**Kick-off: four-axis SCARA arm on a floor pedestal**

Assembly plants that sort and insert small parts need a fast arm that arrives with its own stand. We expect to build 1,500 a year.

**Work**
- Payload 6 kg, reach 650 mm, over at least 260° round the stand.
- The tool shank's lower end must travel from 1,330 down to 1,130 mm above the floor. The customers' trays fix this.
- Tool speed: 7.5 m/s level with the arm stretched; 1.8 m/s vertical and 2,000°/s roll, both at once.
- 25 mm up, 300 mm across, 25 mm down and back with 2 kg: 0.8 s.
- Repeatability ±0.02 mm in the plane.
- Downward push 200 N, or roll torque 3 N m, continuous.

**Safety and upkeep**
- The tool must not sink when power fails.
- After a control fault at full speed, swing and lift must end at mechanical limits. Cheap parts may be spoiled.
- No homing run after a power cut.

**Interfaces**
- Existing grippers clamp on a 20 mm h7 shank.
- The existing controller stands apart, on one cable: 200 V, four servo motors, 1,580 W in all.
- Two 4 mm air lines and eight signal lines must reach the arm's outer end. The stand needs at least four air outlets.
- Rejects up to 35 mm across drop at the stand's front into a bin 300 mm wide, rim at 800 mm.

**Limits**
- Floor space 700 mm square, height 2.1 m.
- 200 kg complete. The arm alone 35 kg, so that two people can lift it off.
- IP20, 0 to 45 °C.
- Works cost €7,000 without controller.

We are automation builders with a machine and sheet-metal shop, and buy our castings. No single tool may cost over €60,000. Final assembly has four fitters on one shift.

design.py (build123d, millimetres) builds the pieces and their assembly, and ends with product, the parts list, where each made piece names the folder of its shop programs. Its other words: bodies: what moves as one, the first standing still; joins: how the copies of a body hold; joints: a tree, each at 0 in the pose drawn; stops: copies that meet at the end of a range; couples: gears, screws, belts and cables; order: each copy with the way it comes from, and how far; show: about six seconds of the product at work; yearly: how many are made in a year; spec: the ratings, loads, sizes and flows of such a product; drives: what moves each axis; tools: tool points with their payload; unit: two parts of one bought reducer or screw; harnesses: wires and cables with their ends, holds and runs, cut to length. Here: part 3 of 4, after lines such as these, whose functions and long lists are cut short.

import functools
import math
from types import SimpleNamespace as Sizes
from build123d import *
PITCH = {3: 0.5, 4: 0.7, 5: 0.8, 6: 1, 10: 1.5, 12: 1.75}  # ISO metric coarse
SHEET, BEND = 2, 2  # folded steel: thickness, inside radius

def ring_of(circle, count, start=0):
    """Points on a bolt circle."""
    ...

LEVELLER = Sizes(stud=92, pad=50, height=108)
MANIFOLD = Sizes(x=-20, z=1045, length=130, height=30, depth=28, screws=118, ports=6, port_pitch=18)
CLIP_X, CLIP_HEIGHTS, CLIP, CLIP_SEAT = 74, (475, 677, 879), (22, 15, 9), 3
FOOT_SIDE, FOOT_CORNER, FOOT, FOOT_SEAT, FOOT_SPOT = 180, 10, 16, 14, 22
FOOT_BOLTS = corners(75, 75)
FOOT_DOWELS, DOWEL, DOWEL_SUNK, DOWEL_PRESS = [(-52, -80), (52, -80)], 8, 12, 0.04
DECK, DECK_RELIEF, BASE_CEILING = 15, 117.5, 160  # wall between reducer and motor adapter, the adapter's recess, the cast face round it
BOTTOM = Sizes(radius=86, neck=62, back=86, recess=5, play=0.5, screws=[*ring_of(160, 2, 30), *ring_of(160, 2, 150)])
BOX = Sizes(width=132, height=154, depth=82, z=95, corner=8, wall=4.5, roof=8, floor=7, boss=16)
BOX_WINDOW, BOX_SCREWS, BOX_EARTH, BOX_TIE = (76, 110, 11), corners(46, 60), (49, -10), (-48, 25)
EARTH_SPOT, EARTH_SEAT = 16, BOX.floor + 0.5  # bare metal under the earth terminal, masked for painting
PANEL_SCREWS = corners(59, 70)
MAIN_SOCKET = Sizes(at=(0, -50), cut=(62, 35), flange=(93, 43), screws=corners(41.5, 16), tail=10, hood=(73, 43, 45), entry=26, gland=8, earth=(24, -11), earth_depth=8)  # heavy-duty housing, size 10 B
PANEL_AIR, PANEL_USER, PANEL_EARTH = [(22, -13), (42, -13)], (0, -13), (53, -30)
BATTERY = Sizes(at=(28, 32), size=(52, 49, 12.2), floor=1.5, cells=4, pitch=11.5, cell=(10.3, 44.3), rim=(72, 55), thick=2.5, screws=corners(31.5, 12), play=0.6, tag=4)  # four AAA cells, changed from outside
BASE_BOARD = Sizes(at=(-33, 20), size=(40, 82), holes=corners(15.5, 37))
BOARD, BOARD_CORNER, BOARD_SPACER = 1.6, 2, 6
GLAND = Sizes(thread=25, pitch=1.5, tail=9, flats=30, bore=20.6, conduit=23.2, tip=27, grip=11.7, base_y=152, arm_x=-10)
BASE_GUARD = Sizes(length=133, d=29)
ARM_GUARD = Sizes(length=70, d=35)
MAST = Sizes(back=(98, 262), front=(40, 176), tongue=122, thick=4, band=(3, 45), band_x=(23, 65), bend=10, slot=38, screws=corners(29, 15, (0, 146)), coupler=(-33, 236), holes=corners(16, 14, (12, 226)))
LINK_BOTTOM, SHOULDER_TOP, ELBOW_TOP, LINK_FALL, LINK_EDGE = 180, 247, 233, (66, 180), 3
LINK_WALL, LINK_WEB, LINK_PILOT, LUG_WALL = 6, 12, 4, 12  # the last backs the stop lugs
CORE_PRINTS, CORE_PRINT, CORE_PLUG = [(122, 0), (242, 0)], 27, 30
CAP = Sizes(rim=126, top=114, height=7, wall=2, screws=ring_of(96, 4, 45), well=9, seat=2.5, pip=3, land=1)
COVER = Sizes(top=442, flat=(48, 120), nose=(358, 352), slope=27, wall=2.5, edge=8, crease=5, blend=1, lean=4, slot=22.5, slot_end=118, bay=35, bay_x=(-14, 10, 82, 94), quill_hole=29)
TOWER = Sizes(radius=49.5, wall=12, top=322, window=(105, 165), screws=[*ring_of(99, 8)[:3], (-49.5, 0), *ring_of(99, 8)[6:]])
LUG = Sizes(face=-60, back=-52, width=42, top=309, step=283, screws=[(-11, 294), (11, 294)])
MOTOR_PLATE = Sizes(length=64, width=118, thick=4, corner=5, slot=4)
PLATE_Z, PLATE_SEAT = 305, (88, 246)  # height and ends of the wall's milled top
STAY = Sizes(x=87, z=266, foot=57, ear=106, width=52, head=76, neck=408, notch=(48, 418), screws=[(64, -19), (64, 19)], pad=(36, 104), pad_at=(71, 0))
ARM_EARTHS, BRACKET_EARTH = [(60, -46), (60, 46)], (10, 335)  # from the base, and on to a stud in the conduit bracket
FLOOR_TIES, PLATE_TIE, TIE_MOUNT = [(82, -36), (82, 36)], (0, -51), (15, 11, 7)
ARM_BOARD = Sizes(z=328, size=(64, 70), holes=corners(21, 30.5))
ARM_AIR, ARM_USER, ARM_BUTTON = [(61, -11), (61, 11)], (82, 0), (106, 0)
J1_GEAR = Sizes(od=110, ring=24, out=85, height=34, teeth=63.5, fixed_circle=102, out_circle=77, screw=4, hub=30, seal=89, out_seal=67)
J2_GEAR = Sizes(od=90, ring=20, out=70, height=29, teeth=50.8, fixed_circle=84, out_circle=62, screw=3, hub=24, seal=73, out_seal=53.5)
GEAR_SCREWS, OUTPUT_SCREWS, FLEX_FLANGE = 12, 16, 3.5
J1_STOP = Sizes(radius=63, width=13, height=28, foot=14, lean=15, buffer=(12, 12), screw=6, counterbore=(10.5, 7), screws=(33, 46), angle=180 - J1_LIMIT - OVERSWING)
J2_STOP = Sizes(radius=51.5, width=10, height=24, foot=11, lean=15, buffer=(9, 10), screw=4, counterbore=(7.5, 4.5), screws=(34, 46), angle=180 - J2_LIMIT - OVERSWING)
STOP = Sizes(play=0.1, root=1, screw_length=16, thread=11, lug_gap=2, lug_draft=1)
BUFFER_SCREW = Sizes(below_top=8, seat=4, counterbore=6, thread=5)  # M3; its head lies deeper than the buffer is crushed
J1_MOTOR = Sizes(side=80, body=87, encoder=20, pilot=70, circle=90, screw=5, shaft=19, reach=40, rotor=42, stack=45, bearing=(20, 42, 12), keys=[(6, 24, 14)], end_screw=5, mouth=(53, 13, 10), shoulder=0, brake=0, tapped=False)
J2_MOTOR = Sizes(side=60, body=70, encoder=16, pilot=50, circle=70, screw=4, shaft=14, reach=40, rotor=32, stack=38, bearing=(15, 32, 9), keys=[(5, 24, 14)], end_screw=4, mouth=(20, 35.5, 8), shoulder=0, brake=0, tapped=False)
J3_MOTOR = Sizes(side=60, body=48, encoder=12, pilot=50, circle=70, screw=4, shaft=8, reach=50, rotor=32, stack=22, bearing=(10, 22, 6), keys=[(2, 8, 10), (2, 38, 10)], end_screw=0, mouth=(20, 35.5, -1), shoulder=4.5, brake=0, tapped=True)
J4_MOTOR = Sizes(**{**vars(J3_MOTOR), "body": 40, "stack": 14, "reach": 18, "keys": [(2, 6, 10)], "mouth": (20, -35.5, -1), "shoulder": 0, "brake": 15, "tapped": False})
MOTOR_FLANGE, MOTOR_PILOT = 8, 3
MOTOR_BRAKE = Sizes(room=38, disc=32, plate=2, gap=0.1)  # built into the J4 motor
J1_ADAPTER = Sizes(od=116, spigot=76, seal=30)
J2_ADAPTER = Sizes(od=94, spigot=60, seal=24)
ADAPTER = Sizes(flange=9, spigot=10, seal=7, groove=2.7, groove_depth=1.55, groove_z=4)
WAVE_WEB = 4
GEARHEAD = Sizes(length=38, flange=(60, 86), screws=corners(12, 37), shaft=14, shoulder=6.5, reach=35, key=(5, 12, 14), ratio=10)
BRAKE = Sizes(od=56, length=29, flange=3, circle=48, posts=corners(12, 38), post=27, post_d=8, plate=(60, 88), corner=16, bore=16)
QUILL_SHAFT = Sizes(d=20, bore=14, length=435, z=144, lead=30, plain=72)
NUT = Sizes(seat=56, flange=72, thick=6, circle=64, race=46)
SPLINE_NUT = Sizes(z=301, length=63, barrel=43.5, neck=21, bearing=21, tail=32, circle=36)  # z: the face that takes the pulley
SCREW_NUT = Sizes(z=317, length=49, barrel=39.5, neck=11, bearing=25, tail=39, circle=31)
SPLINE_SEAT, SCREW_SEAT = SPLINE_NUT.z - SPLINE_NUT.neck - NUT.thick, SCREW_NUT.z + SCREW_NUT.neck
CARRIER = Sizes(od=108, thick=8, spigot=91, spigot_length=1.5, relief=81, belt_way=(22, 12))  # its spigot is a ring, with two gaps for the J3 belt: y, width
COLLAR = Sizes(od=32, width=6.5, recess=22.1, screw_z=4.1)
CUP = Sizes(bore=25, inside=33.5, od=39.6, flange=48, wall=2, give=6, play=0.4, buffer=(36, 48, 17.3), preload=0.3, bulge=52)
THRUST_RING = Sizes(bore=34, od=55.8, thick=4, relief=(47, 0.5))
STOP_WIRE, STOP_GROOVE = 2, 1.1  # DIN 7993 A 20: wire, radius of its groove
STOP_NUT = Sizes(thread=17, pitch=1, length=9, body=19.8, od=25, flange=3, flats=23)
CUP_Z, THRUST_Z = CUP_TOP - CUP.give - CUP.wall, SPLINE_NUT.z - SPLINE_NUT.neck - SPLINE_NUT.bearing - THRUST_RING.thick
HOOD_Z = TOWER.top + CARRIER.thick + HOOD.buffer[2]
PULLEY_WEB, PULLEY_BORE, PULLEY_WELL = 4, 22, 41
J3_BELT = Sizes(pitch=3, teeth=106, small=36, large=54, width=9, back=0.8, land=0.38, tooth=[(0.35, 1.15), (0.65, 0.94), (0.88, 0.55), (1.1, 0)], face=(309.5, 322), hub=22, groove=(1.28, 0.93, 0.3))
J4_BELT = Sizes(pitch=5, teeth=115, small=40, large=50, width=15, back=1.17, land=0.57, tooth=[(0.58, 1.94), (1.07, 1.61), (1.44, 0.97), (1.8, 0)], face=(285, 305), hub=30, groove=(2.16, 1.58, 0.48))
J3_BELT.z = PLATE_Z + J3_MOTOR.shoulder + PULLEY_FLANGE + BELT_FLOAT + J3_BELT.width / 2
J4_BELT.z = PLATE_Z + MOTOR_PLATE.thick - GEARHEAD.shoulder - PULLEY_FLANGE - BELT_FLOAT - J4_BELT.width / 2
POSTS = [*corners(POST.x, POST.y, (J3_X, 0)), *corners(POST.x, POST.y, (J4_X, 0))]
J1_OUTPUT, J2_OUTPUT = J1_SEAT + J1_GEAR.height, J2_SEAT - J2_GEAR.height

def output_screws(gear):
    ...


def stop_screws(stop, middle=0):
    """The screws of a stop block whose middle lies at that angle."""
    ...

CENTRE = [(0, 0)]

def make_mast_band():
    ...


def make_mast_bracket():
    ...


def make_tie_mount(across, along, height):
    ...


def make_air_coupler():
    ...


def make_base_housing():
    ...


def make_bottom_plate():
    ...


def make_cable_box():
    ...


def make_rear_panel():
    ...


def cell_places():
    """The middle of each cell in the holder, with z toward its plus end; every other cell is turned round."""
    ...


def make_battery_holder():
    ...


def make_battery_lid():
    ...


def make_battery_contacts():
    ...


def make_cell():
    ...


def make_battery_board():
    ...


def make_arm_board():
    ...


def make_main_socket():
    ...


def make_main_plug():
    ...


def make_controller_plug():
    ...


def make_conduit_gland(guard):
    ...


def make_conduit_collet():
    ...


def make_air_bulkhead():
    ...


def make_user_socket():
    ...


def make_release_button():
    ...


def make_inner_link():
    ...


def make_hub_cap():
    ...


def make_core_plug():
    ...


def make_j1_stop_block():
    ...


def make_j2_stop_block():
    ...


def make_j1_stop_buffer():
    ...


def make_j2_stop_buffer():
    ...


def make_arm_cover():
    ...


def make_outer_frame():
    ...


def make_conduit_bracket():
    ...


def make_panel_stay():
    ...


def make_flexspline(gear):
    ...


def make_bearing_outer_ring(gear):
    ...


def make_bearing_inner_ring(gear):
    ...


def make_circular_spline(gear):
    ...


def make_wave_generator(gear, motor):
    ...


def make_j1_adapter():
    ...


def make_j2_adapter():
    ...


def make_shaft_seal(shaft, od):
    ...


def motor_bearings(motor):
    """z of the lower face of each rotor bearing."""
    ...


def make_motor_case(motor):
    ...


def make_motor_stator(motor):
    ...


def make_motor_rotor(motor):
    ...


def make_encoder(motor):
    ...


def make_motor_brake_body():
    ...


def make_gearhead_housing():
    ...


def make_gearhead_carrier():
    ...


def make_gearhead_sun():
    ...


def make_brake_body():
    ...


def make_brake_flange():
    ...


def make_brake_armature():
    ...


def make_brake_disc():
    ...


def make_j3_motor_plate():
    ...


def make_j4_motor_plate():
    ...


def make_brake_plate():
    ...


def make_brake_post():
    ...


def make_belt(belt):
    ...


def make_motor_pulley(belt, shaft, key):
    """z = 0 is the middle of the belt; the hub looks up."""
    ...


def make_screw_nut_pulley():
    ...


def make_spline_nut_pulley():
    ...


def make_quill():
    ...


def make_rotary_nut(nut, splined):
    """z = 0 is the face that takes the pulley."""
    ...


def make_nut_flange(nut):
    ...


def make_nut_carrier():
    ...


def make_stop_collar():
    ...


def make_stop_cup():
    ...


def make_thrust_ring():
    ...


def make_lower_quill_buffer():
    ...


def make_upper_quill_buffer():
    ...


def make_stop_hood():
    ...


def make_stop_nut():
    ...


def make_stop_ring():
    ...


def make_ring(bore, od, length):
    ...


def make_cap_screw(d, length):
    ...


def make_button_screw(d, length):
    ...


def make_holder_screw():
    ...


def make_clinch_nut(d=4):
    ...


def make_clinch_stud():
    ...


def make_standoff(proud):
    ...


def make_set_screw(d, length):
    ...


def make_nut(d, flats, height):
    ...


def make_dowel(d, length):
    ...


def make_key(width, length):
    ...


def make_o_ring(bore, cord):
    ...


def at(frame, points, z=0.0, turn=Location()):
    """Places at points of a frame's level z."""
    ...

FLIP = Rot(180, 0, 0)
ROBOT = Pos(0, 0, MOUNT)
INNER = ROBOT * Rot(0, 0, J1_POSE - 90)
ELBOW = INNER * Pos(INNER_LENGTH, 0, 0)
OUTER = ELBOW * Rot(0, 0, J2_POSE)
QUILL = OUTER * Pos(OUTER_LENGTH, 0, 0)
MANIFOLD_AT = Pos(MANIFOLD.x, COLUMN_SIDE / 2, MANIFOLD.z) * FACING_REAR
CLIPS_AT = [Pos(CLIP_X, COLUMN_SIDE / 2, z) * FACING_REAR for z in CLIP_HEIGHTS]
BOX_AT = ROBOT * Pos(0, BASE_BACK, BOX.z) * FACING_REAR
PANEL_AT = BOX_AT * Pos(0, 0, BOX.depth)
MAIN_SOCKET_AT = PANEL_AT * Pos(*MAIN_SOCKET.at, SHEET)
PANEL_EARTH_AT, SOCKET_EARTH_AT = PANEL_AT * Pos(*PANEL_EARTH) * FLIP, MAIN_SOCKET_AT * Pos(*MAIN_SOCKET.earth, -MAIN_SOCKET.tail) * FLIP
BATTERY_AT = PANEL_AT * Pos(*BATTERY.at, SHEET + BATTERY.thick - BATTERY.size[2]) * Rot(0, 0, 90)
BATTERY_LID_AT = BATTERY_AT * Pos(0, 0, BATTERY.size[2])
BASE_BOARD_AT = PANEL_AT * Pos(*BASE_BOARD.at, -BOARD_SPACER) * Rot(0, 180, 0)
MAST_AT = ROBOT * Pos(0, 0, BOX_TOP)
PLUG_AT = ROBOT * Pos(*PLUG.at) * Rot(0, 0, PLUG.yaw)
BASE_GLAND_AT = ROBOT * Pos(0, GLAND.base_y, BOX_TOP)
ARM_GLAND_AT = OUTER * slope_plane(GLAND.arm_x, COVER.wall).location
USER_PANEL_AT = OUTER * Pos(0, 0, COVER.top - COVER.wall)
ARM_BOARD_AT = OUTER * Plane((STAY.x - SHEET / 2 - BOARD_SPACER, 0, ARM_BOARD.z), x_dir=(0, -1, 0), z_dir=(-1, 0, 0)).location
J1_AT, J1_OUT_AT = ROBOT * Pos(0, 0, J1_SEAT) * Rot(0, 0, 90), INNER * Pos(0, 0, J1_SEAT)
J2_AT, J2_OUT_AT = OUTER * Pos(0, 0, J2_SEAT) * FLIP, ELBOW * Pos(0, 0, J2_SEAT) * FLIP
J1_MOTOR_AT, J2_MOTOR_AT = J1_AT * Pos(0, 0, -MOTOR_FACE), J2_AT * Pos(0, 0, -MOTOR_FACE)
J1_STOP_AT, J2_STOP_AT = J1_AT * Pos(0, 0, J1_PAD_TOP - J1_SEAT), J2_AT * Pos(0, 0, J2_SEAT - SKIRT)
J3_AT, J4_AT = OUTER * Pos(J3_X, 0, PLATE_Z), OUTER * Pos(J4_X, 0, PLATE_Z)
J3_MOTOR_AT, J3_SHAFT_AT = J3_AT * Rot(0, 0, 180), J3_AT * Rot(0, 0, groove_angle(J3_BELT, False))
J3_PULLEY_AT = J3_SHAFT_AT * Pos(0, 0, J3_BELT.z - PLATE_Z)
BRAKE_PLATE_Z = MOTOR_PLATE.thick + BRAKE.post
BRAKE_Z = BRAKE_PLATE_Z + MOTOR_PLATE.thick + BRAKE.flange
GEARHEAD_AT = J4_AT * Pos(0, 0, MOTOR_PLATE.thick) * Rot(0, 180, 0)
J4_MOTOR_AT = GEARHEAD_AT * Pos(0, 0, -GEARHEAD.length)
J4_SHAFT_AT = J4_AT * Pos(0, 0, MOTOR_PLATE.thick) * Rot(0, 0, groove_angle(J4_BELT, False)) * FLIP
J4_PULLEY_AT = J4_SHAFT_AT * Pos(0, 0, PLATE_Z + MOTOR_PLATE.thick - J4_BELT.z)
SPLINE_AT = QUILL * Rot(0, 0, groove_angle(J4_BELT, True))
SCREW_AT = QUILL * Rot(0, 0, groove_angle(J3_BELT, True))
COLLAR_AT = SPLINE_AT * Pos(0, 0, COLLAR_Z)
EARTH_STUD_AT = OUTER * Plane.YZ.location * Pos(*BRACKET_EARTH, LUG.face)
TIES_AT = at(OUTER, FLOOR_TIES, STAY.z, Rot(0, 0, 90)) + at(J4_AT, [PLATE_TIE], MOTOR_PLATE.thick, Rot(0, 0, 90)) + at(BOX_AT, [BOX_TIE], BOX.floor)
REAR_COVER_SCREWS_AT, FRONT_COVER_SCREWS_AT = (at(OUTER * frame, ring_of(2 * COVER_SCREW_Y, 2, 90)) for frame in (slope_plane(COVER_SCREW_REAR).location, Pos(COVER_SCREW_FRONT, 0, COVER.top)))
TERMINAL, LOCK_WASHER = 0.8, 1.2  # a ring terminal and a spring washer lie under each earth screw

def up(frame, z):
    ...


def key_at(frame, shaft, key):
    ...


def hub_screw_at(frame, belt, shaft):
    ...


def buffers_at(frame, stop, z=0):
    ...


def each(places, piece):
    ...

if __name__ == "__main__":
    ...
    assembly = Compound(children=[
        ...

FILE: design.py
        *each(at(MANIFOLD_AT, ring_of(MANIFOLD.screws, 2), MANIFOLD.depth), make_cap_screw(4, 35)),  # Manifold screw
        *each(CLIPS_AT, make_tie_mount(*CLIP)),  # Cable clip
        *each([up(clip, CLIP_SEAT) for clip in CLIPS_AT], make_button_screw(4, 10)),  # Clip screw

        ROBOT * make_base_housing(),  # Base housing
        *each(at(ROBOT, FOOT_DOWELS, -DOWEL_SUNK), make_dowel(DOWEL, 24)),  # Foot dowel
        *each(at(ROBOT, FOOT_BOLTS, FOOT_SEAT), make_ring(10.5, 20, 2)),  # Foot washer
        *each(at(ROBOT, FOOT_BOLTS, FOOT_SEAT + 2), make_cap_screw(10, 35)),  # Foot bolt
        up(ROBOT, BOTTOM.recess - SHEET) * make_bottom_plate(),  # Bottom plate
        *each(at(ROBOT, BOTTOM.screws, BOTTOM.recess - SHEET, FLIP), make_button_screw(4, 8)),  # Bottom screw
        BOX_AT * make_cable_box(),  # Cable box
        *each(at(BOX_AT, BOX_SCREWS, BOX.floor), make_cap_screw(5, 16)),  # Cable box screw
        BOX_AT * Pos(*BOX_EARTH, EARTH_SEAT + TERMINAL) * make_ring(4.1, 7, LOCK_WASHER),  # Base earth washer
        BOX_AT * Pos(*BOX_EARTH, EARTH_SEAT + TERMINAL + LOCK_WASHER) * make_button_screw(4, 8),  # Base earth screw
        TIES_AT[3] * make_tie_mount(*TIE_MOUNT),  # Base tie mount
        up(TIES_AT[3], CLIP_SEAT) * make_button_screw(4, 8),  # Base tie mount screw
        PANEL_AT * make_rear_panel(),  # Rear panel
        *each(at(PANEL_AT, PANEL_SCREWS, SHEET), make_button_screw(4, 8)),  # Panel screw
        *each(at(MAIN_SOCKET_AT, MAIN_SOCKET.screws, -SHEET, FLIP), make_clinch_nut()),  # Panel clinch nut
        MAIN_SOCKET_AT * make_main_socket(),  # Main socket
        *each(at(MAIN_SOCKET_AT, MAIN_SOCKET.screws, 4), make_button_screw(4, 8)),  # Socket screw
        up(PANEL_EARTH_AT, -SHEET) * make_clinch_stud(),  # Panel earth stud
        *each([up(place, TERMINAL) for place in (PANEL_EARTH_AT, SOCKET_EARTH_AT)], make_ring(4.1, 7, LOCK_WASHER)),  # Panel earth washer
        up(PANEL_EARTH_AT, TERMINAL + LOCK_WASHER) * make_nut(4, 7, 3.2),  # Panel earth nut
        up(SOCKET_EARTH_AT, TERMINAL + LOCK_WASHER) * make_button_screw(4, 8),  # Socket earth screw
        up(MAIN_SOCKET_AT, 4) * make_main_plug(),  # Main plug
        PLUG_AT * make_controller_plug(),  # Controller plug
        *each(at(PANEL_AT, PANEL_AIR, SHEET), make_air_bulkhead()),  # Base air union
        *each(at(PANEL_AT, PANEL_AIR, 0, FLIP), make_nut(12, 15, 3)),  # Base union nut
        PANEL_AT * Pos(*PANEL_USER, SHEET) * make_user_socket(),  # Base user socket
        PANEL_AT * Pos(*PANEL_USER) * FLIP * make_nut(16, 19, 3),  # Base socket nut
        *each(at(BATTERY_LID_AT, BATTERY.screws, -BATTERY.thick - SHEET, FLIP), make_clinch_nut(3)),  # Holder clinch nut
        BATTERY_AT * make_battery_holder(),  # Battery holder
        BATTERY_AT * make_battery_contacts(),  # Battery holder contacts
        *each(at(BATTERY_LID_AT, BATTERY.screws[::2]), make_holder_screw()),  # Holder screw
        *each([BATTERY_AT * up(place, -BATTERY.cell[1] / 2) for place in cell_places()], make_cell()),  # Backup cell
        BATTERY_LID_AT * make_battery_lid(),  # Battery lid
        *each(at(BATTERY_LID_AT, BATTERY.screws[1::2], BATTERY.thick), make_button_screw(3, 10)),  # Battery lid screw
        *each(at(BASE_BOARD_AT, BASE_BOARD.holes, -BOARD_SPACER - SHEET), make_standoff(BOARD_SPACER)),  # Battery board standoff
        BASE_BOARD_AT * make_battery_board(),  # Battery board
        *each(at(BASE_BOARD_AT, BASE_BOARD.holes, BOARD), make_cap_screw(3, 6)),  # Battery board screw
        BASE_GLAND_AT * make_conduit_gland(BASE_GUARD),  # Base conduit gland
        BASE_GLAND_AT * make_conduit_collet(),  # Base conduit collet
        MAST_AT * make_mast_bracket(),  # Mast bracket
        up(MAST_AT, MAST.thick) * make_mast_band(),  # Mast band
        *each(at(MAST_AT, MAST.screws, MAST.thick), make_button_screw(4, 12)),  # Mast bracket screw
        MAST_AT * Pos(*MAST.coupler, MAST.thick) * make_air_coupler(),  # Air coupler
        MAST_AT * Pos(*MAST.coupler) * FLIP * make_nut(16, 19, 3),  # Coupler nut

        J1_MOTOR_AT * make_motor_case(J1_MOTOR),  # J1 motor case
        J1_MOTOR_AT * make_motor_stator(J1_MOTOR),  # J1 motor stator
        *each([up(J1_MOTOR_AT, z) for z in motor_bearings(J1_MOTOR)], make_ring(*J1_MOTOR.bearing)),  # J1 motor bearing
        J1_MOTOR_AT * make_motor_rotor(J1_MOTOR),  # J1 motor rotor
        J1_MOTOR_AT * make_encoder(J1_MOTOR),  # J1 encoder
        *each(at(J1_MOTOR_AT, ring_of(J1_MOTOR.circle, 4, 45), -MOTOR_FLANGE, FLIP), make_cap_screw(5, 16)),  # J1 motor screw
        up(J1_AT, -DECK) * make_j1_adapter(),  # J1 adapter
        *each(at(J1_MOTOR_AT, ring_of(J1_GEAR.fixed_circle, 4), 0, FLIP), make_cap_screw(5, 20)),  # J1 adapter screw
        up(J1_AT, ADAPTER.groove_z + ADAPTER.groove / 2 - DECK) * make_o_ring(J1_ADAPTER.spigot - 3, 2),  # J1 adapter O-ring
        up(J1_AT, ADAPTER.spigot - ADAPTER.seal - DECK) * make_shaft_seal(J1_MOTOR.shaft, J1_ADAPTER.seal),  # J1 shaft seal
        key_at(J1_MOTOR_AT, J1_MOTOR.shaft, J1_MOTOR.keys[0]) * make_key(6, 14),  # J1 key
        J1_AT * make_wave_generator(J1_GEAR, J1_MOTOR),  # J1 wave generator
        up(J1_MOTOR_AT, J1_MOTOR.reach + WAVE_WEB) * make_cap_screw(5, 16),  # J1 shaft screw
        J1_AT * make_flexspline(J1_GEAR),  # J1 flexspline
        J1_AT * make_bearing_outer_ring(J1_GEAR),  # J1 crossed roller bearing outer ring
        J1_OUT_AT * make_bearing_inner_ring(J1_GEAR),  # J1 crossed roller bearing inner ring
        J1_OUT_AT * make_circular_spline(J1_GEAR),  # J1 circular spline
        up(J1_AT, 0.55) * make_o_ring(J1_GEAR.seal, 1.5),  # J1 seat O-ring
        up(J1_OUT_AT, J1_GEAR.height - 0.55) * make_o_ring(J1_GEAR.out_seal, 1.5),  # J1 output O-ring
        *each(at(J1_AT, ring_of(J1_GEAR.fixed_circle, GEAR_SCREWS, 15), J1_GEAR.ring), make_cap_screw(4, 35)),  # J1 ring screw
        *each(at(INNER, output_screws(J1_GEAR), J1_OUTPUT + LINK_WEB), make_cap_screw(4, 20)),  # J1 output screw
        J1_STOP_AT * make_j1_stop_block(),  # J1 stop block
        *each(buffers_at(J1_STOP_AT, J1_STOP), make_j1_stop_buffer()),  # J1 stop buffer
        *each(buffers_at(J1_STOP_AT, J1_STOP, BUFFER_SCREW.seat), make_button_screw(3, 8)),  # J1 buffer screw
        *each(at(J1_STOP_AT, stop_screws(J1_STOP), -J1_STOP.counterbore[1]), make_cap_screw(J1_STOP.screw, STOP.screw_length)),  # J1 stop screw

        INNER * make_inner_link(),  # Inner link
        *each([up(INNER, SHOULDER_TOP), up(ELBOW, LINK_BOTTOM) * FLIP], make_hub_cap()),  # Hub cap
        *each(at(INNER, CAP.screws, SHOULDER_TOP + CAP.seat) + at(ELBOW, CAP.screws, LINK_BOTTOM - CAP.seat, FLIP), make_button_screw(4, 10)),  # Hub cap screw
        *each(at(INNER, CORE_PRINTS, LINK_BOTTOM), make_core_plug()),  # Core plug

        J2_MOTOR_AT * make_motor_case(J2_MOTOR),  # J2 motor case
        J2_MOTOR_AT * make_motor_stator(J2_MOTOR),  # J2 motor stator
        *each([up(J2_MOTOR_AT, z) for z in motor_bearings(J2_MOTOR)], make_ring(*J2_MOTOR.bearing)),  # J2 motor bearing
        J2_MOTOR_AT * make_motor_rotor(J2_MOTOR),  # J2 motor rotor
        J2_MOTOR_AT * make_encoder(J2_MOTOR),  # J2 encoder
        *each(at(J2_MOTOR_AT, ring_of(J2_MOTOR.circle, 4, 45), -MOTOR_FLANGE, FLIP), make_cap_screw(4, 16)),  # J2 motor screw
        up(J2_AT, -DECK) * make_j2_adapter(),  # J2 adapter
        *each(at(J2_MOTOR_AT, ring_of(J2_GEAR.fixed_circle, 4), 0, FLIP), make_cap_screw(4, 20)),  # J2 adapter screw
        up(J2_AT, ADAPTER.groove_z + ADAPTER.groove / 2 - DECK) * make_o_ring(J2_ADAPTER.spigot - 3, 2),  # J2 adapter O-ring
        up(J2_AT, ADAPTER.spigot - ADAPTER.seal - DECK) * make_shaft_seal(J2_MOTOR.shaft, J2_ADAPTER.seal),  # J2 shaft seal
        key_at(J2_MOTOR_AT, J2_MOTOR.shaft, J2_MOTOR.keys[0]) * make_key(5, 14),  # J2 key
        J2_AT * make_wave_generator(J2_GEAR, J2_MOTOR),  # J2 wave generator
        up(J2_MOTOR_AT, J2_MOTOR.reach + WAVE_WEB) * make_cap_screw(4, 16),  # J2 shaft screw
        J2_AT * make_flexspline(J2_GEAR),  # J2 flexspline
        J2_AT * make_bearing_outer_ring(J2_GEAR),  # J2 crossed roller bearing outer ring
        J2_OUT_AT * make_bearing_inner_ring(J2_GEAR),  # J2 crossed roller bearing inner ring
        J2_OUT_AT * make_circular_spline(J2_GEAR),  # J2 circular spline
        up(J2_AT, 0.55) * make_o_ring(J2_GEAR.seal, 1.5),  # J2 seat O-ring
        up(J2_OUT_AT, J2_GEAR.height - 0.55) * make_o_ring(J2_GEAR.out_seal, 1.5),  # J2 output O-ring
        *each(at(J2_AT, ring_of(J2_GEAR.fixed_circle, GEAR_SCREWS, 15), J2_GEAR.ring), make_cap_screw(3, 30)),  # J2 ring screw
        *each(at(J2_OUT_AT, output_screws(J2_GEAR), J2_GEAR.height + LINK_WEB), make_cap_screw(3, 20)),  # J2 output screw
        J2_STOP_AT * make_j2_stop_block(),  # J2 stop block
        *each(buffers_at(J2_STOP_AT, J2_STOP), make_j2_stop_buffer()),  # J2 stop buffer
        *each(buffers_at(J2_STOP_AT, J2_STOP, BUFFER_SCREW.seat), make_button_screw(3, 8)),  # J2 buffer screw
        *each(at(J2_STOP_AT, stop_screws(J2_STOP), -J2_STOP.counterbore[1]), make_cap_screw(J2_STOP.screw, STOP.screw_length)),  # J2 stop screw

        OUTER * make_outer_frame(),  # Outer frame
        *each(at(OUTER, POSTS, PLATE_Z + MOTOR_PLATE.thick), make_ring(6.4, 12, 1.6)),  # Post washer
        *each(at(OUTER, POSTS, PLATE_Z + MOTOR_PLATE.thick + 1.6), make_cap_screw(6, 16)),  # Post screw
        J3_AT * make_j3_motor_plate(),  # J3 motor plate
        J3_MOTOR_AT * make_motor_case(J3_MOTOR),  # J3 motor case
        J3_MOTOR_AT * make_motor_stator(J3_MOTOR),  # J3 motor stator
        *each([up(J3_MOTOR_AT, z) for z in motor_bearings(J3_MOTOR)], make_ring(*J3_MOTOR.bearing)),  # J3 motor bearing
        J3_SHAFT_AT * make_motor_rotor(J3_MOTOR),  # J3 motor rotor
        J3_MOTOR_AT * make_encoder(J3_MOTOR),  # J3 encoder
        *each(at(J3_AT, ring_of(J3_MOTOR.circle, 4, 45), MOTOR_PLATE.thick), make_button_screw(4, 10)),  # J3 motor screw
        *each([key_at(J3_SHAFT_AT, J3_MOTOR.shaft, key) for key in J3_MOTOR.keys], make_key(2, 10)),  # J3 key
        J3_PULLEY_AT * make_motor_pulley(J3_BELT, J3_MOTOR.shaft, 2),  # J3 motor pulley
        hub_screw_at(J3_PULLEY_AT, J3_BELT, J3_MOTOR.shaft) * make_set_screw(4, 6),  # J3 pulley set screw
        up(J3_AT, J3_BELT.z - J3_BELT.width / 2 - PLATE_Z) * make_belt(J3_BELT),  # J3 belt

        *each(at(J3_AT, BRAKE.posts, MOTOR_PLATE.thick), make_brake_post()),  # Brake post
        up(J3_AT, BRAKE_PLATE_Z) * make_brake_plate(),  # Brake plate
        *each(at(J3_AT, BRAKE.posts, BRAKE_Z - BRAKE.flange), make_cap_screw(4, 35)),  # Brake post screw
        up(J3_AT, BRAKE_Z - BRAKE.flange) * make_brake_flange(),  # J3 brake flange
        up(J3_AT, BRAKE_Z) * make_brake_body(),  # J3 brake body
        up(J3_AT, BRAKE_Z) * make_brake_armature(),  # J3 brake armature
        up(J3_SHAFT_AT, BRAKE_Z) * make_brake_disc(),  # J3 brake disc
        *each(at(J3_AT, ring_of(BRAKE.circle, 3), BRAKE_Z + BRAKE.length), make_cap_screw(3, 35)),  # Brake screw

        J4_AT * make_j4_motor_plate(),  # J4 motor plate
        GEARHEAD_AT * make_gearhead_housing(),  # J4 gearhead housing
        J4_SHAFT_AT * make_gearhead_carrier(),  # J4 gearhead carrier
        GEARHEAD_AT * make_gearhead_sun(),  # J4 gearhead sun
        *each(at(GEARHEAD_AT, GEARHEAD.screws, -MOTOR_FLANGE, FLIP), make_cap_screw(4, 12)),  # Gearhead screw
        J4_MOTOR_AT * make_motor_case(J4_MOTOR),  # J4 motor case
        J4_MOTOR_AT * make_motor_stator(J4_MOTOR),  # J4 motor stator
        *each([up(J4_MOTOR_AT, z) for z in motor_bearings(J4_MOTOR)], make_ring(*J4_MOTOR.bearing)),  # J4 motor bearing
        J4_MOTOR_AT * make_motor_rotor(J4_MOTOR),  # J4 motor rotor
        J4_MOTOR_AT * make_motor_brake_body(),  # J4 brake body
        up(J4_MOTOR_AT, -J4_MOTOR.body - 2 * MOTOR_BRAKE.plate) * make_ring(6, MOTOR_BRAKE.disc, MOTOR_BRAKE.plate),  # J4 brake disc
        up(J4_MOTOR_AT, -J4_MOTOR.body - 3 * MOTOR_BRAKE.plate) * make_ring(12, MOTOR_BRAKE.room, MOTOR_BRAKE.plate),  # J4 brake armature
        J4_MOTOR_AT * make_encoder(J4_MOTOR),  # J4 encoder
        *each(at(J4_MOTOR_AT, ring_of(J4_MOTOR.circle, 4, 45), -MOTOR_FLANGE, FLIP), make_cap_screw(4, 16)),  # J4 motor screw
        key_at(J4_MOTOR_AT, J4_MOTOR.shaft, J4_MOTOR.keys[0]) * make_key(2, 10),  # J4 key
        key_at(J4_SHAFT_AT, GEARHEAD.shaft, GEARHEAD.key) * make_key(5, 14),  # J4 pulley key
        J4_PULLEY_AT * make_motor_pulley(J4_BELT, GEARHEAD.shaft, 5),  # J4 motor pulley
        hub_screw_at(J4_PULLEY_AT, J4_BELT, GEARHEAD.shaft) * make_set_screw(4, 6),  # J4 pulley set screw
        up(J4_AT, J4_BELT.z - J4_BELT.width / 2 - PLATE_Z) * make_belt(J4_BELT),  # J4 belt

        up(QUILL, SPLINE_NUT.z) * FLIP * make_nut_flange(SPLINE_NUT),  # Spline nut bearing
        *each(at(QUILL, ring_of(NUT.circle, 6), SPLINE_SEAT + NUT.thick), make_cap_screw(4, 16)),  # Spline flange screw
        up(SPLINE_AT, SPLINE_NUT.z) * FLIP * make_rotary_nut(SPLINE_NUT, True),  # Ball spline nut
        up(SPLINE_AT, SPLINE_NUT.z) * make_spline_nut_pulley(),  # Spline nut pulley
        *each(at(SPLINE_AT, ring_of(SPLINE_NUT.circle, 6), SPLINE_NUT.z + PULLEY_WEB), make_button_screw(5, 12)),  # J4 pulley screw
        up(QUILL, TOWER.top) * make_nut_carrier(),  # Nut carrier
        *each(at(QUILL, TOWER.screws, TOWER.top + CARRIER.thick), make_cap_screw(4, 16)),  # Carrier screw
        up(QUILL, SCREW_NUT.z) * make_nut_flange(SCREW_NUT),  # Screw nut bearing
        *each(at(QUILL, ring_of(NUT.circle, 6), SCREW_SEAT + NUT.thick), make_cap_screw(4, 12)),  # Nut flange screw
        up(SCREW_AT, SCREW_NUT.z) * make_rotary_nut(SCREW_NUT, False),  # Ball screw nut
        up(SCREW_AT, SCREW_NUT.z) * make_screw_nut_pulley(),  # Screw nut pulley
        *each(at(SCREW_AT, ring_of(SCREW_NUT.circle, 6), SCREW_NUT.z - PULLEY_WEB, FLIP), make_button_screw(5, 12)),  # J3 pulley screw
        up(SPLINE_AT, QUILL_SHAFT.z) * make_quill(),  # Quill
        COLLAR_AT * make_stop_collar(),  # Stop collar
        *each([up(COLLAR_AT, COLLAR.screw_z) * Rot(0, a, 0) * Pos(0, 0, COLLAR.od / 2) for a in (90, -90)], make_set_screw(3, 6)),  # Collar set screw
        up(COLLAR_AT, STOP_WIRE / 2) * Rot(0, 0, 100) * make_stop_ring(),  # Stop ring
        up(QUILL, CUP_Z) * make_stop_cup(),  # Stop cup
        up(QUILL, THRUST_Z + CUP.preload - CUP.buffer[2]) * make_lower_quill_buffer(),  # Lower quill buffer
        up(QUILL, THRUST_Z + THRUST_RING.thick) * FLIP * make_thrust_ring(),  # Thrust ring
        up(QUILL, TOWER.top + CARRIER.thick) * make_upper_quill_buffer(),  # Upper quill buffer
        up(QUILL, HOOD_Z) * make_stop_hood(),  # Stop hood
        up(SPLINE_AT, QUILL_SHAFT.z + QUILL_SHAFT.length - STOP_NUT.length) * make_stop_nut(),  # Stop nut

        *each(TIES_AT[:3], make_tie_mount(*TIE_MOUNT)),  # Tie mount
        *each([up(mount, CLIP_SEAT) for mount in TIES_AT[:3]], make_button_screw(4, 8)),  # Tie mount screw
        OUTER * make_panel_stay(),  # Panel stay
        *each(at(OUTER, STAY.screws, STAY.z + SHEET), make_button_screw(4, 8)),  # Stay screw
        *each([up(screw, -COVER.wall - 2 * SHEET) * FLIP for screw in FRONT_COVER_SCREWS_AT], make_clinch_nut()),  # Stay clinch nut
        *each(at(OUTER, ARM_EARTHS, STAY.z + TERMINAL), make_ring(4.1, 7, LOCK_WASHER)),  # Arm earth washer
        *each(at(OUTER, ARM_EARTHS, STAY.z + TERMINAL + LOCK_WASHER), make_button_screw(4, 8)),  # Arm earth screw
        *each(at(ARM_BOARD_AT, ARM_BOARD.holes, -BOARD_SPACER - SHEET), make_standoff(BOARD_SPACER)),  # Arm board standoff
        ARM_BOARD_AT * make_arm_board(),  # Arm board
        *each(at(ARM_BOARD_AT, ARM_BOARD.holes, BOARD), make_cap_screw(3, 6)),  # Arm board screw
        OUTER * make_conduit_bracket(),  # Conduit bracket
        up(EARTH_STUD_AT, -SHEET) * make_clinch_stud(),  # Bracket earth stud
        up(EARTH_STUD_AT, TERMINAL) * make_ring(4.1, 7, LOCK_WASHER),  # Bracket earth washer
        up(EARTH_STUD_AT, TERMINAL + LOCK_WASHER) * make_nut(4, 7, 3.2),  # Bracket earth nut
        *each([up(screw, -COVER.wall - SHEET) * FLIP for screw in REAR_COVER_SCREWS_AT], make_clinch_nut()),  # Bracket clinch nut
        *each(at(OUTER * Plane.YZ.location, LUG.screws, LUG.face - SHEET, FLIP), make_button_screw(4, 10)),  # Bracket screw with thread lock
        ARM_GLAND_AT * make_conduit_gland(ARM_GUARD),  # Arm conduit gland
        ARM_GLAND_AT * make_conduit_collet(),  # Arm conduit collet
        up(ARM_GLAND_AT, -SHEET) * FLIP * make_nut(GLAND.thread, GLAND.flats, 5),  # Gland nut
        *each(at(USER_PANEL_AT, ARM_AIR), make_air_bulkhead()),  # Arm air union
        USER_PANEL_AT * Pos(*ARM_BUTTON) * make_release_button(),  # Brake release button
        *each(at(USER_PANEL_AT, [*ARM_AIR, ARM_BUTTON], -SHEET, FLIP), make_nut(12, 15, 3)),  # Arm panel nut
        USER_PANEL_AT * Pos(*ARM_USER) * make_user_socket(),  # Arm user socket
        USER_PANEL_AT * Pos(*ARM_USER, -SHEET) * FLIP * make_nut(16, 19, 3),  # Arm socket nut
        OUTER * make_arm_cover(),  # Arm cover
        *each(REAR_COVER_SCREWS_AT, make_button_screw(4, 8)),  # Rear cover screw
        *each(FRONT_COVER_SCREWS_AT, make_button_screw(4, 10)),  # Front cover screw
    ])


# ================================================================ parts list
WHITE, YELLOW, BLUE, BLACK = "#ecebe4 paint", "#e9c417 paint", "#1257ad paint", "black paint"
STEEL, STRONG, FOLDED, IRON, CAST, BAR = "mild steel S235", "structural steel S355", "steel DC01", "cast iron", "aluminium A356", "aluminium 6061-T6"
HARD_BAR, STAINLESS, URETHANE = "aluminium 7075-T6", "stainless steel 303", "TPU"
TOUGH, CARBON, ACETAL = "alloy steel 42CrMo4", "steel C45", "acetal (POM)"


def made(folder, material, finish):
    return {"folder": folder, "material": material, "finish": finish}


def bought(name, material, finish, grams, threads=()):
    return {"bought": name, "material": material, "finish": finish, "grams": grams, **({"threads": list(threads)} if threads else {})}


def standard(name, finish="blackened steel"):
    return {"bought": name, "finish": finish}


def threads(points, d, z0, z1, male=False, pitch=None):
    return [{"male": male, "d": d, "pitch": pitch or PITCH[d], "from": [x, y, z0], "to": [x, y, z1]} for x, y in points]


def panel_nut(d, pitch, height=3):
    return bought(f"panel nut M{d} x {pitch}", "brass", "nickel", round(d * height / 17, 1), threads(CENTRE, d, 0, height, pitch=pitch))


def parallel_key(width, length):
    return bought(f"parallel key DIN 6885 A {width} x {width} x {length}", "steel C45", "bright steel", round(width * width * length / 135, 1))


def motor_pulley(belt, shaft, grams):
    z = belt.width / 2 + 5.5
    return bought(f"timing pulley HTD {belt.pitch}M, {belt.small} teeth, {belt.width} mm belt, bore {shaft}, keyway", "aluminium", "aluminium", grams,
                  [{"male": False, "d": 4, "pitch": PITCH[4], "from": [0, -shaft / 2, z], "to": [0, -belt.hub / 2, z]}])


def timing_belt(belt, grams):
    return {**bought(f"timing belt HTD {belt.pitch}M, {belt.width} wide, endless, {belt.pitch * belt.teeth} long, {belt.teeth} teeth", "rubber", "black rubber", grams), "flexible": True}


def servo_parts(axis, body, motor, name, grams):
    """The parts of one bought servo motor, with their shares of its mass."""
    flange = threads(ring_of(motor.circle, 4, 45), motor.screw, 0, -MOTOR_FLANGE) if motor.tapped else ()
    shaft_end = threads(CENTRE, motor.end_screw, motor.reach, motor.reach - 14) if motor.end_screw else ()
    return {f"{axis} motor case": (body, 1, bought(name, "aluminium", BLACK, 0.24 * grams, flange)),
            f"{axis} motor stator": (body, 1, bought(name, "electrical steel", "copper", 0.42 * grams)),
            f"{axis} motor bearing": (body, 2, bought(name, "bearing steel", "bright steel", 0.025 * grams)),
            f"{axis} motor rotor": (f"{axis} rotor", 1, bought(name, "alloy steel", "bright steel", 0.23 * grams, shaft_end)),
            f"{axis} encoder": (body, 1, bought(name, "PBT-GF30", "#c0281e plastic", 0.06 * grams))}


def joint_parts(axis, fixed, output, gear, motor, adapter, stop, name, grams):
    """Reducer, adapter, seals, screws and stops of J1 or J2."""
    return {f"{axis} flexspline": (fixed, 1, bought(name, "alloy steel", "bright steel", 0.1 * grams)),
            f"{axis} crossed roller bearing outer ring": (fixed, 1, bought(name, "bearing steel", "grey steel", 0.38 * grams)),
            f"{axis} crossed roller bearing inner ring": (output, 1, bought(name, "bearing steel", "bright steel", 0.26 * grams)),
            f"{axis} circular spline": (output, 1, bought(name, "ductile iron", "grey steel", 0.13 * grams, threads(output_screws(gear), gear.screw, gear.height, gear.ring))),
            f"{axis} wave generator": (f"{axis} rotor", 1, bought(name, "bearing steel", "bright steel", 0.13 * grams)),
            f"{axis} key": (f"{axis} rotor", 1, parallel_key(motor.keys[0][0], motor.keys[0][2])),
            f"{axis} shaft screw": (f"{axis} rotor", 1, standard(f"ISO4762 M{motor.end_screw}x16")),
            f"{axis} adapter": (fixed, 1, made(f"{axis.lower()}_adapter", BAR, "aluminium")),
            f"{axis} motor screw": (fixed, 4, standard(f"ISO4762 M{motor.screw}x16")),
            f"{axis} adapter screw": (fixed, 4, standard(f"ISO4762 M{motor.screw}x20")),
            f"{axis} adapter O-ring": (fixed, 1, standard(f"ORING {adapter.spigot - 3}x2", "black rubber")),
            f"{axis} seat O-ring": (fixed, 1, standard(f"ORING {gear.seal}x1.5", "black rubber")),
            f"{axis} output O-ring": (output, 1, standard(f"ORING {gear.out_seal}x1.5", "black rubber")),
            f"{axis} shaft seal": (fixed, 1, bought(f"shaft seal DIN 3760 A {motor.shaft} x {adapter.seal} x 7", "rubber NBR", "black rubber", 5)),
            f"{axis} ring screw": (fixed, GEAR_SCREWS, standard(f"ISO4762 M{gear.screw}x{35 if gear.screw == 4 else 30}")),
            f"{axis} output screw": (output, OUTPUT_SCREWS, standard(f"ISO4762 M{gear.screw}x20")),
            f"{axis} stop block": (fixed, 1, made(f"{axis.lower()}_stop_block", TOUGH, "blackened steel")),
            f"{axis} stop screw": (fixed, 4, standard(f"ISO4762 M{stop.screw}x{STOP.screw_length}")),
            f"{axis} buffer screw": (fixed, 2, standard("ISO7380 M3x8")),
            f"{axis} stop buffer": (fixed, 2, made(f"{axis.lower()}_stop_buffer", ACETAL, "white plastic"))}


QUILL_UNIT = f"ball screw spline 20 x 30 lead, hollow, {QUILL_SHAFT.length} long, ends machined to order, with two rotary nuts in angular contact bearings"
GEARHEAD_UNIT = "planetary gearbox 60, 10 to 1, 12 N m"
BRAKE_UNIT = "spring-applied brake 1 N m, 24 V, bore 8, 56 x 32, with friction flange"
J4_UNIT = "flat AC servo motor 60 flange, 200 V 200 W at 6000 rpm, 0.32 N m, with absolute encoder and 24 V holding brake 0.32 N m"
HOLDER_UNIT = "panel-mount battery holder, 4 x AAA, 72 x 55 x 12, leads, 6 V"
MAIN_CONNECTOR = "heavy-duty connector size 10 B, 42 poles and earth, crimp contacts, 250 V 10 A, with latch"
# The conduit runs from seat to seat in one length, and turns with the collets in its two glands; only the wires, which fill under half of its bore, twist
GLAND_UNIT = "swivel conduit gland M25 x 1.5 with locking collet and bend guard"
CONDUIT_GLAND = bought(GLAND_UNIT, "PA6", "black plastic", 43, threads(CENTRE, GLAND.thread, 0, -GLAND.tail, True, GLAND.pitch))
CONDUIT_COLLET = bought(GLAND_UNIT, "PA6", "black plastic", 2)
AIR_UNION = bought("push-in bulkhead union for 4 mm tube, M12 x 1", "brass", "nickel", 14, threads(CENTRE, 12, 0, -10, True, 1))
USER_SOCKET = bought("M12 panel socket, 8 poles, screened, 30 V 2 A, M16 x 1.5, with rear header", "brass", "nickel", 18, threads(CENTRE, 16, 0, -10, True, 1.5))
SADDLE = bought("screw-on cable tie saddle 15 x 11", "PA6", "white plastic", 0.7)
EARTH_WASHER = bought("spring lock washer M4, DIN 7980, square section, 4.1 x 7 x 1.2", "zinc steel", "zinc steel", 0.19)
CLINCH_NUT, BOARD_POST = standard("CLINCH M4", "zinc steel"), standard(f"STANDOFF M3x{SHEET + BOARD_SPACER}", "zinc steel")

# Cap screws are 12.9, tightened M3 to 2, M4 to 4 and M5 to 8 N m. Screws that clamp metal take medium thread lock,
# but for the earth screws; those that bear on plastic or a board have a nylon patch and are tightened by hand.
PARTS = {  # name: body, copies, what it is
    "Floor plate": ("base", 1, made("floor_plate", STEEL, WHITE)),
    "Column": ("base", 1, made("column", STEEL, WHITE)),
    "Gusset": ("base", 2, made("gusset", STEEL, WHITE)),
    "Top plate": ("base", 1, made("top_plate", STEEL, WHITE)),
    "Levelling screw": ("base", 4, bought("levelling screw M12 x 90 with steel pad 50", "steel", "zinc steel", 230, threads(CENTRE, 12, 0, LEVELLER.stud - 8, True))),
    "Levelling locknut": ("base", 4, standard("ISO4032 M12", "zinc steel")),
    "Chute back": ("base", 1, made("chute_back", FOLDED, BLUE)),
    "Chute funnel": ("base", 1, made("chute_funnel", FOLDED, BLUE)),
    "Chute tab": ("base", 2, made("chute_tab", FOLDED, BLUE)),
    "Chute screw": ("base", 2, standard("ISO7380 M6x10", "zinc steel")),
    "Air manifold": ("base", 1, bought("air manifold block with six push-in outlets", "aluminium", BLACK, 280)),  # for the user's hoses, like the clips and the coupler; none is fitted
    "Manifold screw": ("base", 2, standard("ISO4762 M4x35")),
    "Cable clip": ("base", 3, bought("screw-on cable tie saddle 22 x 15", "PA6", "black plastic", 2)),
    "Clip screw": ("base", 3, standard("ISO7380 M4x10")),
    "Base housing": ("base", 1, made("base_housing", IRON, BLACK)),
    "Foot dowel": ("base", 2, standard(f"ISO2338 {DOWEL}x24", "bright steel")),
    "Foot washer": ("base", 4, standard("ISO7089 M10")),
    "Foot bolt": ("base", 4, standard("ISO4762 M10x35", "zinc steel")),
    "Bottom plate": ("base", 1, made("bottom_plate", FOLDED, "zinc steel")),
    "Bottom screw": ("base", 4, standard("ISO7380 M4x8")),
    "Cable box": ("base", 1, made("cable_box", CAST, BLACK)),
    "Cable box screw": ("base", 4, standard("ISO4762 M5x16")),
    "Base earth washer": ("base", 1, EARTH_WASHER),
    "Base earth screw": ("base", 1, standard("ISO7380 M4x8", "zinc steel")),
    "Base tie mount": ("base", 1, SADDLE),
    "Base tie mount screw": ("base", 1, standard("ISO7380 M4x8")),
    "Rear panel": ("base", 1, made("rear_panel", FOLDED, BLACK)),
    "Panel screw": ("base", 4, standard("ISO7380 M4x8")),
    "Panel clinch nut": ("base", 4, CLINCH_NUT),
    "Panel earth stud": ("base", 1, standard("STUD M4x10", "zinc steel")),
    "Panel earth nut": ("base", 1, standard("ISO4032 M4", "zinc steel")),
    "Panel earth washer": ("base", 2, EARTH_WASHER),
    "Socket earth screw": ("base", 1, standard("ISO7380 M4x8", "zinc steel")),
    "Main socket": ("base", 1, bought(MAIN_CONNECTOR, "aluminium", BLACK, 170, threads([MAIN_SOCKET.earth], 4, -MAIN_SOCKET.tail, MAIN_SOCKET.earth_depth - MAIN_SOCKET.tail))),
    "Main plug": ("base", 1, bought(MAIN_CONNECTOR, "aluminium", BLACK, 210)),
    "Socket screw": ("base", 4, standard("ISO7380 M4x8")),
    "Controller plug": ("base", 1, bought("heavy-duty plug with top-entry hood, 42 poles and earth, 250 V 10 A", "aluminium", "#85888c paint", 280)),
    "Base air union": ("base", 2, AIR_UNION),
    "Base union nut": ("base", 2, panel_nut(12, 1)),
    "Base user socket": ("base", 1, USER_SOCKET),
    "Base socket nut": ("base", 1, panel_nut(16, 1.5)),
    "Holder clinch nut": ("base", 4, standard("CLINCH M3", "zinc steel")),
    "Battery holder": ("base", 1, bought(HOLDER_UNIT, "black plastic", "black plastic", 12)),
    "Battery holder contacts": ("base", 1, {**bought(HOLDER_UNIT, "spring steel, nickel plated", "nickel", 1.5), "flexible": True}),
    "Holder screw": ("base", 2, standard("ISO10642 M3x8")),
    "Backup cell": ("base", BATTERY.cells, standard("CELL AAA", "#2b62b0 plastic")),
    "Battery lid": ("base", 1, bought("screw-on lid 72 x 55, sold with the holder", "black plastic", "black plastic", 10)),
    "Battery lid screw": ("base", 2, standard("ISO7380 M3x10")),
    "Battery board standoff": ("base", 4, BOARD_POST),
    "Battery board": ("base", 1, made("battery_board", "FR4", "green")),
    "Battery board screw": ("base", 4, standard("ISO4762 M3x6")),
    "Base conduit gland": ("base", 1, CONDUIT_GLAND),
    "Base conduit collet": ("base", 1, CONDUIT_COLLET),
    "Mast bracket": ("base", 1, made("mast_bracket", STRONG, WHITE)),
    "Mast band": ("base", 1, made("mast_band", STEEL, WHITE)),
    "Mast bracket screw": ("base", 4, standard("ISO7380 M4x12")),
    "Air coupler": ("base", 1, bought("bulkhead quick coupler for air with hose tail, M16 x 1.5", "steel", "dark grey steel", 150, threads(CENTRE, 16, 0, -10, True, 1.5))),
    "Coupler nut": ("base", 1, panel_nut(16, 1.5)),
    **servo_parts("J1", "base", J1_MOTOR, "AC servo motor 80 flange, 200 V 750 W, 2.4 N m, with absolute encoder", 2600),
    **joint_parts("J1", "base", "inner link", J1_GEAR, J1_MOTOR, J1_ADAPTER, J1_STOP, "strain wave reducer, high-torque hat unit size 25, 50 to 1, 51 N m, with crossed roller bearing", 1310),
    "Inner link": ("inner link", 1, made("inner_link", CAST, YELLOW)),
    "Hub cap": ("inner link", 2, made("hub_cap", "ABS", "#e9c417 plastic")),
    "Hub cap screw": ("inner link", 8, standard("ISO7380 M4x10")),
    "Core plug": ("inner link", 2, bought(f"snap-in hole plug {CORE_PLUG}", "LDPE", "#e9c417 plastic", 2)),
    **servo_parts("J2", "outer link", J2_MOTOR, "AC servo motor 60 flange, 200 V 400 W, 1.27 N m, with absolute encoder", 1250),
    **joint_parts("J2", "outer link", "inner link", J2_GEAR, J2_MOTOR, J2_ADAPTER, J2_STOP, "strain wave reducer, high-torque hat unit size 20, 50 to 1, 33 N m, with crossed roller bearing", 810),
    "Outer frame": ("outer link", 1, made("outer_frame", CAST, YELLOW)),
    "Post washer": ("outer link", 8, standard("ISO7089 M6", "zinc steel")),
    "Post screw": ("outer link", 8, standard("ISO4762 M6x16")),
    "J3 motor plate": ("outer link", 1, made("j3_motor_plate", STEEL, "zinc steel")),
    **servo_parts("J3", "outer link", J3_MOTOR, "AC servo motor 60 flange, long shaft with shoulder, 200 V 230 W, 0.73 N m, with absolute encoder", 800),
    "J3 motor screw": ("outer link", 4, standard("ISO7380 M4x10")),
    "J3 key": ("J3 rotor", 2, parallel_key(2, 10)),
    "J3 motor pulley": ("J3 rotor", 1, motor_pulley(J3_BELT, J3_MOTOR.shaft, 34)),
    "J3 pulley set screw": ("J3 rotor", 1, standard("ISO4026 M4x6")),
    "J3 belt": ("outer link", 1, timing_belt(J3_BELT, 7)),
    "Brake post": ("outer link", 4, made("brake_post", BAR, "aluminium")),
    "Brake plate": ("outer link", 1, made("brake_plate", STEEL, "blackened steel")),
    "Brake post screw": ("outer link", 4, standard("ISO4762 M4x35")),
    "J3 brake flange": ("outer link", 1, bought(BRAKE_UNIT, "steel C45", "grey steel", 52)),
    "J3 brake body": ("outer link", 1, bought(BRAKE_UNIT, STEEL, "zinc steel", 254)),
    "J3 brake armature": ("outer link", 1, bought(BRAKE_UNIT, STEEL, "grey steel", 51)),
    "J3 brake disc": ("J3 rotor", 1, bought(BRAKE_UNIT, "aluminium", "dark grey paint", 25)),
    "Brake screw": ("outer link", 3, standard("ISO4762 M3x35")),
    "J4 motor plate": ("outer link", 1, made("j4_motor_plate", STEEL, "zinc steel")),
    "J4 gearhead housing": ("outer link", 1, bought(GEARHEAD_UNIT, "alloy steel", "grey steel", 480, threads(ring_of(J4_MOTOR.circle, 4, 45), 4, -GEARHEAD.length, 10 - GEARHEAD.length))),
    "J4 gearhead carrier": ("J4 pulley", 1, bought(GEARHEAD_UNIT, "alloy steel", "bright steel", 190)),
    "J4 gearhead sun": ("J4 rotor", 1, bought(GEARHEAD_UNIT, "alloy steel", "bright steel", 15)),
    "Gearhead screw": ("outer link", 4, standard("ISO4762 M4x12")),
    **servo_parts("J4", "outer link", J4_MOTOR, J4_UNIT, 600),
    "J4 brake body": ("outer link", 1, bought(J4_UNIT, "aluminium", BLACK, 140)),
    "J4 brake disc": ("J4 rotor", 1, bought(J4_UNIT, "aluminium", "dark grey paint", 4)),
    "J4 brake armature": ("outer link", 1, bought(J4_UNIT, STEEL, "grey steel", 16)),
    "J4 motor screw": ("outer link", 4, standard("ISO4762 M4x16")),
    "J4 key": ("J4 rotor", 1, parallel_key(2, 10)),
    "J4 pulley key": ("J4 pulley", 1, parallel_key(5, 14)),
    "J4 motor pulley": ("J4 pulley", 1, motor_pulley(J4_BELT, GEARHEAD.shaft, 140)),
    "J4 pulley set screw": ("J4 pulley", 1, standard("ISO4026 M4x6")),
    "J4 belt": ("outer link", 1, timing_belt(J4_BELT, 32)),
    "Spline nut bearing": ("outer link", 1, bought(QUILL_UNIT, "bearing steel", "grey steel", 190)),
    "Spline flange screw": ("outer link", 6, standard("ISO4762 M4x16")),
    "Ball spline nut": ("spline nut", 1, bought(QUILL_UNIT, "bearing steel", "bright steel", 290, threads(ring_of(SPLINE_NUT.circle, 6), 5, 0, 10))),
    "Spline nut pulley": ("spline nut", 1, made("spline_nut_pulley", BAR, "aluminium")),
    "J4 pulley screw": ("spline nut", 6, standard("ISO7380 M5x12")),
    "Nut carrier": ("outer link", 1, made("nut_carrier", BAR, "aluminium")),
    "Carrier screw": ("outer link", 6, standard("ISO4762 M4x16")),
    "Screw nut bearing": ("outer link", 1, bought(QUILL_UNIT, "bearing steel", "grey steel", 210)),
    "Nut flange screw": ("outer link", 6, standard("ISO4762 M4x12")),
    "Ball screw nut": ("screw nut", 1, bought(QUILL_UNIT, "bearing steel", "bright steel", 270, threads(ring_of(SCREW_NUT.circle, 6), 5, 0, 10))),
    "Screw nut pulley": ("screw nut", 1, made("screw_nut_pulley", BAR, "aluminium")),
    "J3 pulley screw": ("screw nut", 6, standard("ISO7380 M5x12")),
    "Quill": ("quill", 1, bought(QUILL_UNIT, "bearing steel", "steel", 510, threads(CENTRE, STOP_NUT.thread, QUILL_SHAFT.length - STOP_NUT.length, QUILL_SHAFT.length, True, STOP_NUT.pitch))),
    "Stop collar": ("quill", 1, made("stop_collar", STAINLESS, "steel")),
    "Collar set screw": ("quill", 2, standard("ISO4026 M3x6")),
    "Stop cup": ("outer link", 1, made("stop_cup", CARBON, "blackened steel")),
    "Lower quill buffer": ("outer link", 1, made("lower_quill_buffer", URETHANE, "grey rubber")),
    "Thrust ring": ("outer link", 1, made("thrust_ring", CARBON, "blackened steel")),
    "Upper quill buffer": ("outer link", 1, made("upper_quill_buffer", URETHANE, "grey rubber")),
    "Stop hood": ("outer link", 1, made("stop_hood", HARD_BAR, "aluminium")),
    "Stop nut": ("quill", 1, made("stop_nut", STAINLESS, "steel")),
    "Stop ring": ("quill", 1, bought("round wire snap ring DIN 7993 A 20", "spring steel", "steel", 0.95)),
    "Tie mount": ("outer link", 3, SADDLE),
    "Tie mount screw": ("outer link", 3, standard("ISO7380 M4x8")),
    "Panel stay": ("outer link", 1, made("panel_stay", FOLDED, "zinc steel")),
    "Stay screw": ("outer link", 2, standard("ISO7380 M4x8")),
    "Stay clinch nut": ("outer link", 2, CLINCH_NUT),
    "Arm earth washer": ("outer link", 2, EARTH_WASHER),
    "Arm earth screw": ("outer link", 2, standard("ISO7380 M4x8", "zinc steel")),
    "Arm board standoff": ("outer link", 4, BOARD_POST),
    "Arm board": ("outer link", 1, made("arm_board", "FR4", "green")),
    "Arm board screw": ("outer link", 4, standard("ISO4762 M3x6")),
    "Conduit bracket": ("outer link", 1, made("conduit_bracket", FOLDED, BLACK)),
    "Bracket earth stud": ("outer link", 1, standard("STUD M4x10", "zinc steel")),
    "Bracket earth washer": ("outer link", 1, EARTH_WASHER),
    "Bracket earth nut": ("outer link", 1, standard("ISO4032 M4", "zinc steel")),
    "Bracket clinch nut": ("outer link", 2, CLINCH_NUT),
    "Bracket screw with thread lock": ("outer link", 2, standard("ISO7380 M4x10")),
    "Arm conduit gland": ("outer link", 1, CONDUIT_GLAND),
    "Arm conduit collet": ("outer link", 1, CONDUIT_COLLET),
    "Gland nut": ("outer link", 1, panel_nut(GLAND.thread, GLAND.pitch, 5)),
    "Arm air union": ("outer link", 2, AIR_UNION),
    "Brake release button": ("outer link", 1, bought("panel push button M12 x 1, momentary, 125 V 2 A", "stainless steel", "steel", 9, threads(CENTRE, 12, 0, -12, True, 1))),
    "Arm panel nut": ("outer link", 3, panel_nut(12, 1)),
    "Arm user socket": ("outer link", 1, USER_SOCKET),
    "Arm socket nut": ("outer link", 1, panel_nut(16, 1.5)),
    "Arm cover": ("outer link", 1, made("arm_cover", "ABS V0", "#e9c417 plastic")),
    "Rear cover screw": ("outer link", 2, standard("ISO7380 M4x8")),
    "Front cover screw": ("outer link", 2, standard("ISO7380 M4x10")),
}


def copies(*names):
    """All copies of the pieces named; the name of one copy stands for itself."""
    return [c for name in names for c in ([f"{name}-{k + 1}" for k in range(PARTS[name][1])] if name in PARTS else [name])]


def point(frame, x=0.0, y=0.0, z=0.0):
    return [round(v, 3) for v in (frame * Pos(x, y, z)).position]


def way(frame, x=0.0, y=0.0, z=0.0):
    return [round(v, 6) for v in ((frame * Pos(x, y, z)).position - frame.position).normalized()]


# ================================================================ order of assembly
ABOVE, BELOW, FRONT, REAR = [0, 0, 1], [0, 0, -1], [0, -1, 0], [0, 1, 0]


def put(names, side=ABOVE, travel=60):
    return {"put": copies(*names.split(", ")), "from": side, "travel": travel}


def spread(name):
    """A belt that is spread over its pulley's flange, or a snap ring over its shaft."""
    return {"put": copies(name), "in_place": "opened"}


def group(name, *steps):
    return {"group": name, "steps": list(steps)}


def servo(axis):
    return ", ".join(f"{axis} {part}" for part in ("motor case", "motor stator", "motor bearing", "motor rotor", "encoder"))


def joint_steps(axis, frame, stop):
    """The reducer goes on its deck, and the motor with its adapter comes from the other side. The wave generator then goes
    on the shaft from the flexspline's open, toothed end, which can go oval, while the output is turned until the teeth mesh.
    Ring, adapter and motor screws stay finger-tight until then. With the motor turning slowly, the solid wave generator centres
    itself in the play of the three pilots, to 0.02, and they are tightened crosswise in stages, the motor's last."""
    out, back = way(frame, z=1), way(frame, z=-1)
    reducer = ", ".join(f"{axis} {part}" for part in ("flexspline", "crossed roller bearing outer ring", "crossed roller bearing inner ring", "circular spline"))
    buffers = [put(f"{axis} {part}-{k}", way(place, z=1)) for k, place in enumerate(buffers_at(frame, stop), 1) for part in ("stop buffer", "buffer screw")]
    return [group(f"{axis} stop", put(f"{axis} stop block"), *buffers), put(f"@{axis} stop", out), put(f"{axis} stop screw", out),
            put(f"{axis} seat O-ring", out), put(reducer, out), put(f"{axis} ring screw", out),
            group(f"{axis} drive", put(servo(axis)), put(f"{axis} adapter", out), put(f"{axis} motor screw", back, 130), put(f"{axis} shaft seal", out), put(f"{axis} adapter O-ring", out),
                  put(f"{axis} key", way(frame, x=1), 70)),
            put(f"@{axis} drive", back, 230), put(f"{axis} adapter screw", back, 190),
            put(f"{axis} wave generator", out), put(f"{axis} shaft screw", out), put(f"{axis} output O-ring", out)]


ORDER = [
    put("Floor plate"), put("Column"), put("Gusset-1", FRONT, 220), put("Gusset-2", REAR, 220), put("Top plate"),
    *[step for k in range(1, 5) for step in (group(f"leveller {k}", put(f"Levelling screw-{k}"), put(f"Levelling locknut-{k}", BELOW)), put(f"@leveller {k}"))],
    group("chute", put("Chute back"), put("Chute funnel", FRONT), put("Chute tab", REAR)), put("@chute", FRONT), put("Chute screw-1", [-1, 0, 0]), put("Chute screw-2", [1, 0, 0]),
    put("Air manifold, Cable clip", REAR), put("Manifold screw, Clip screw", REAR), put("Foot dowel"),
    group("robot base", put("Base housing"), *joint_steps("J1", J1_AT, J1_STOP), put("Bottom plate", BELOW), put("Bottom screw", BELOW)),
    put("@robot base"), put("Foot washer", travel=180), put("Foot bolt", travel=220),
    group("inner arm", put("Inner link"), put("Core plug", BELOW)), put("@inner arm"), put("J1 output screw"),
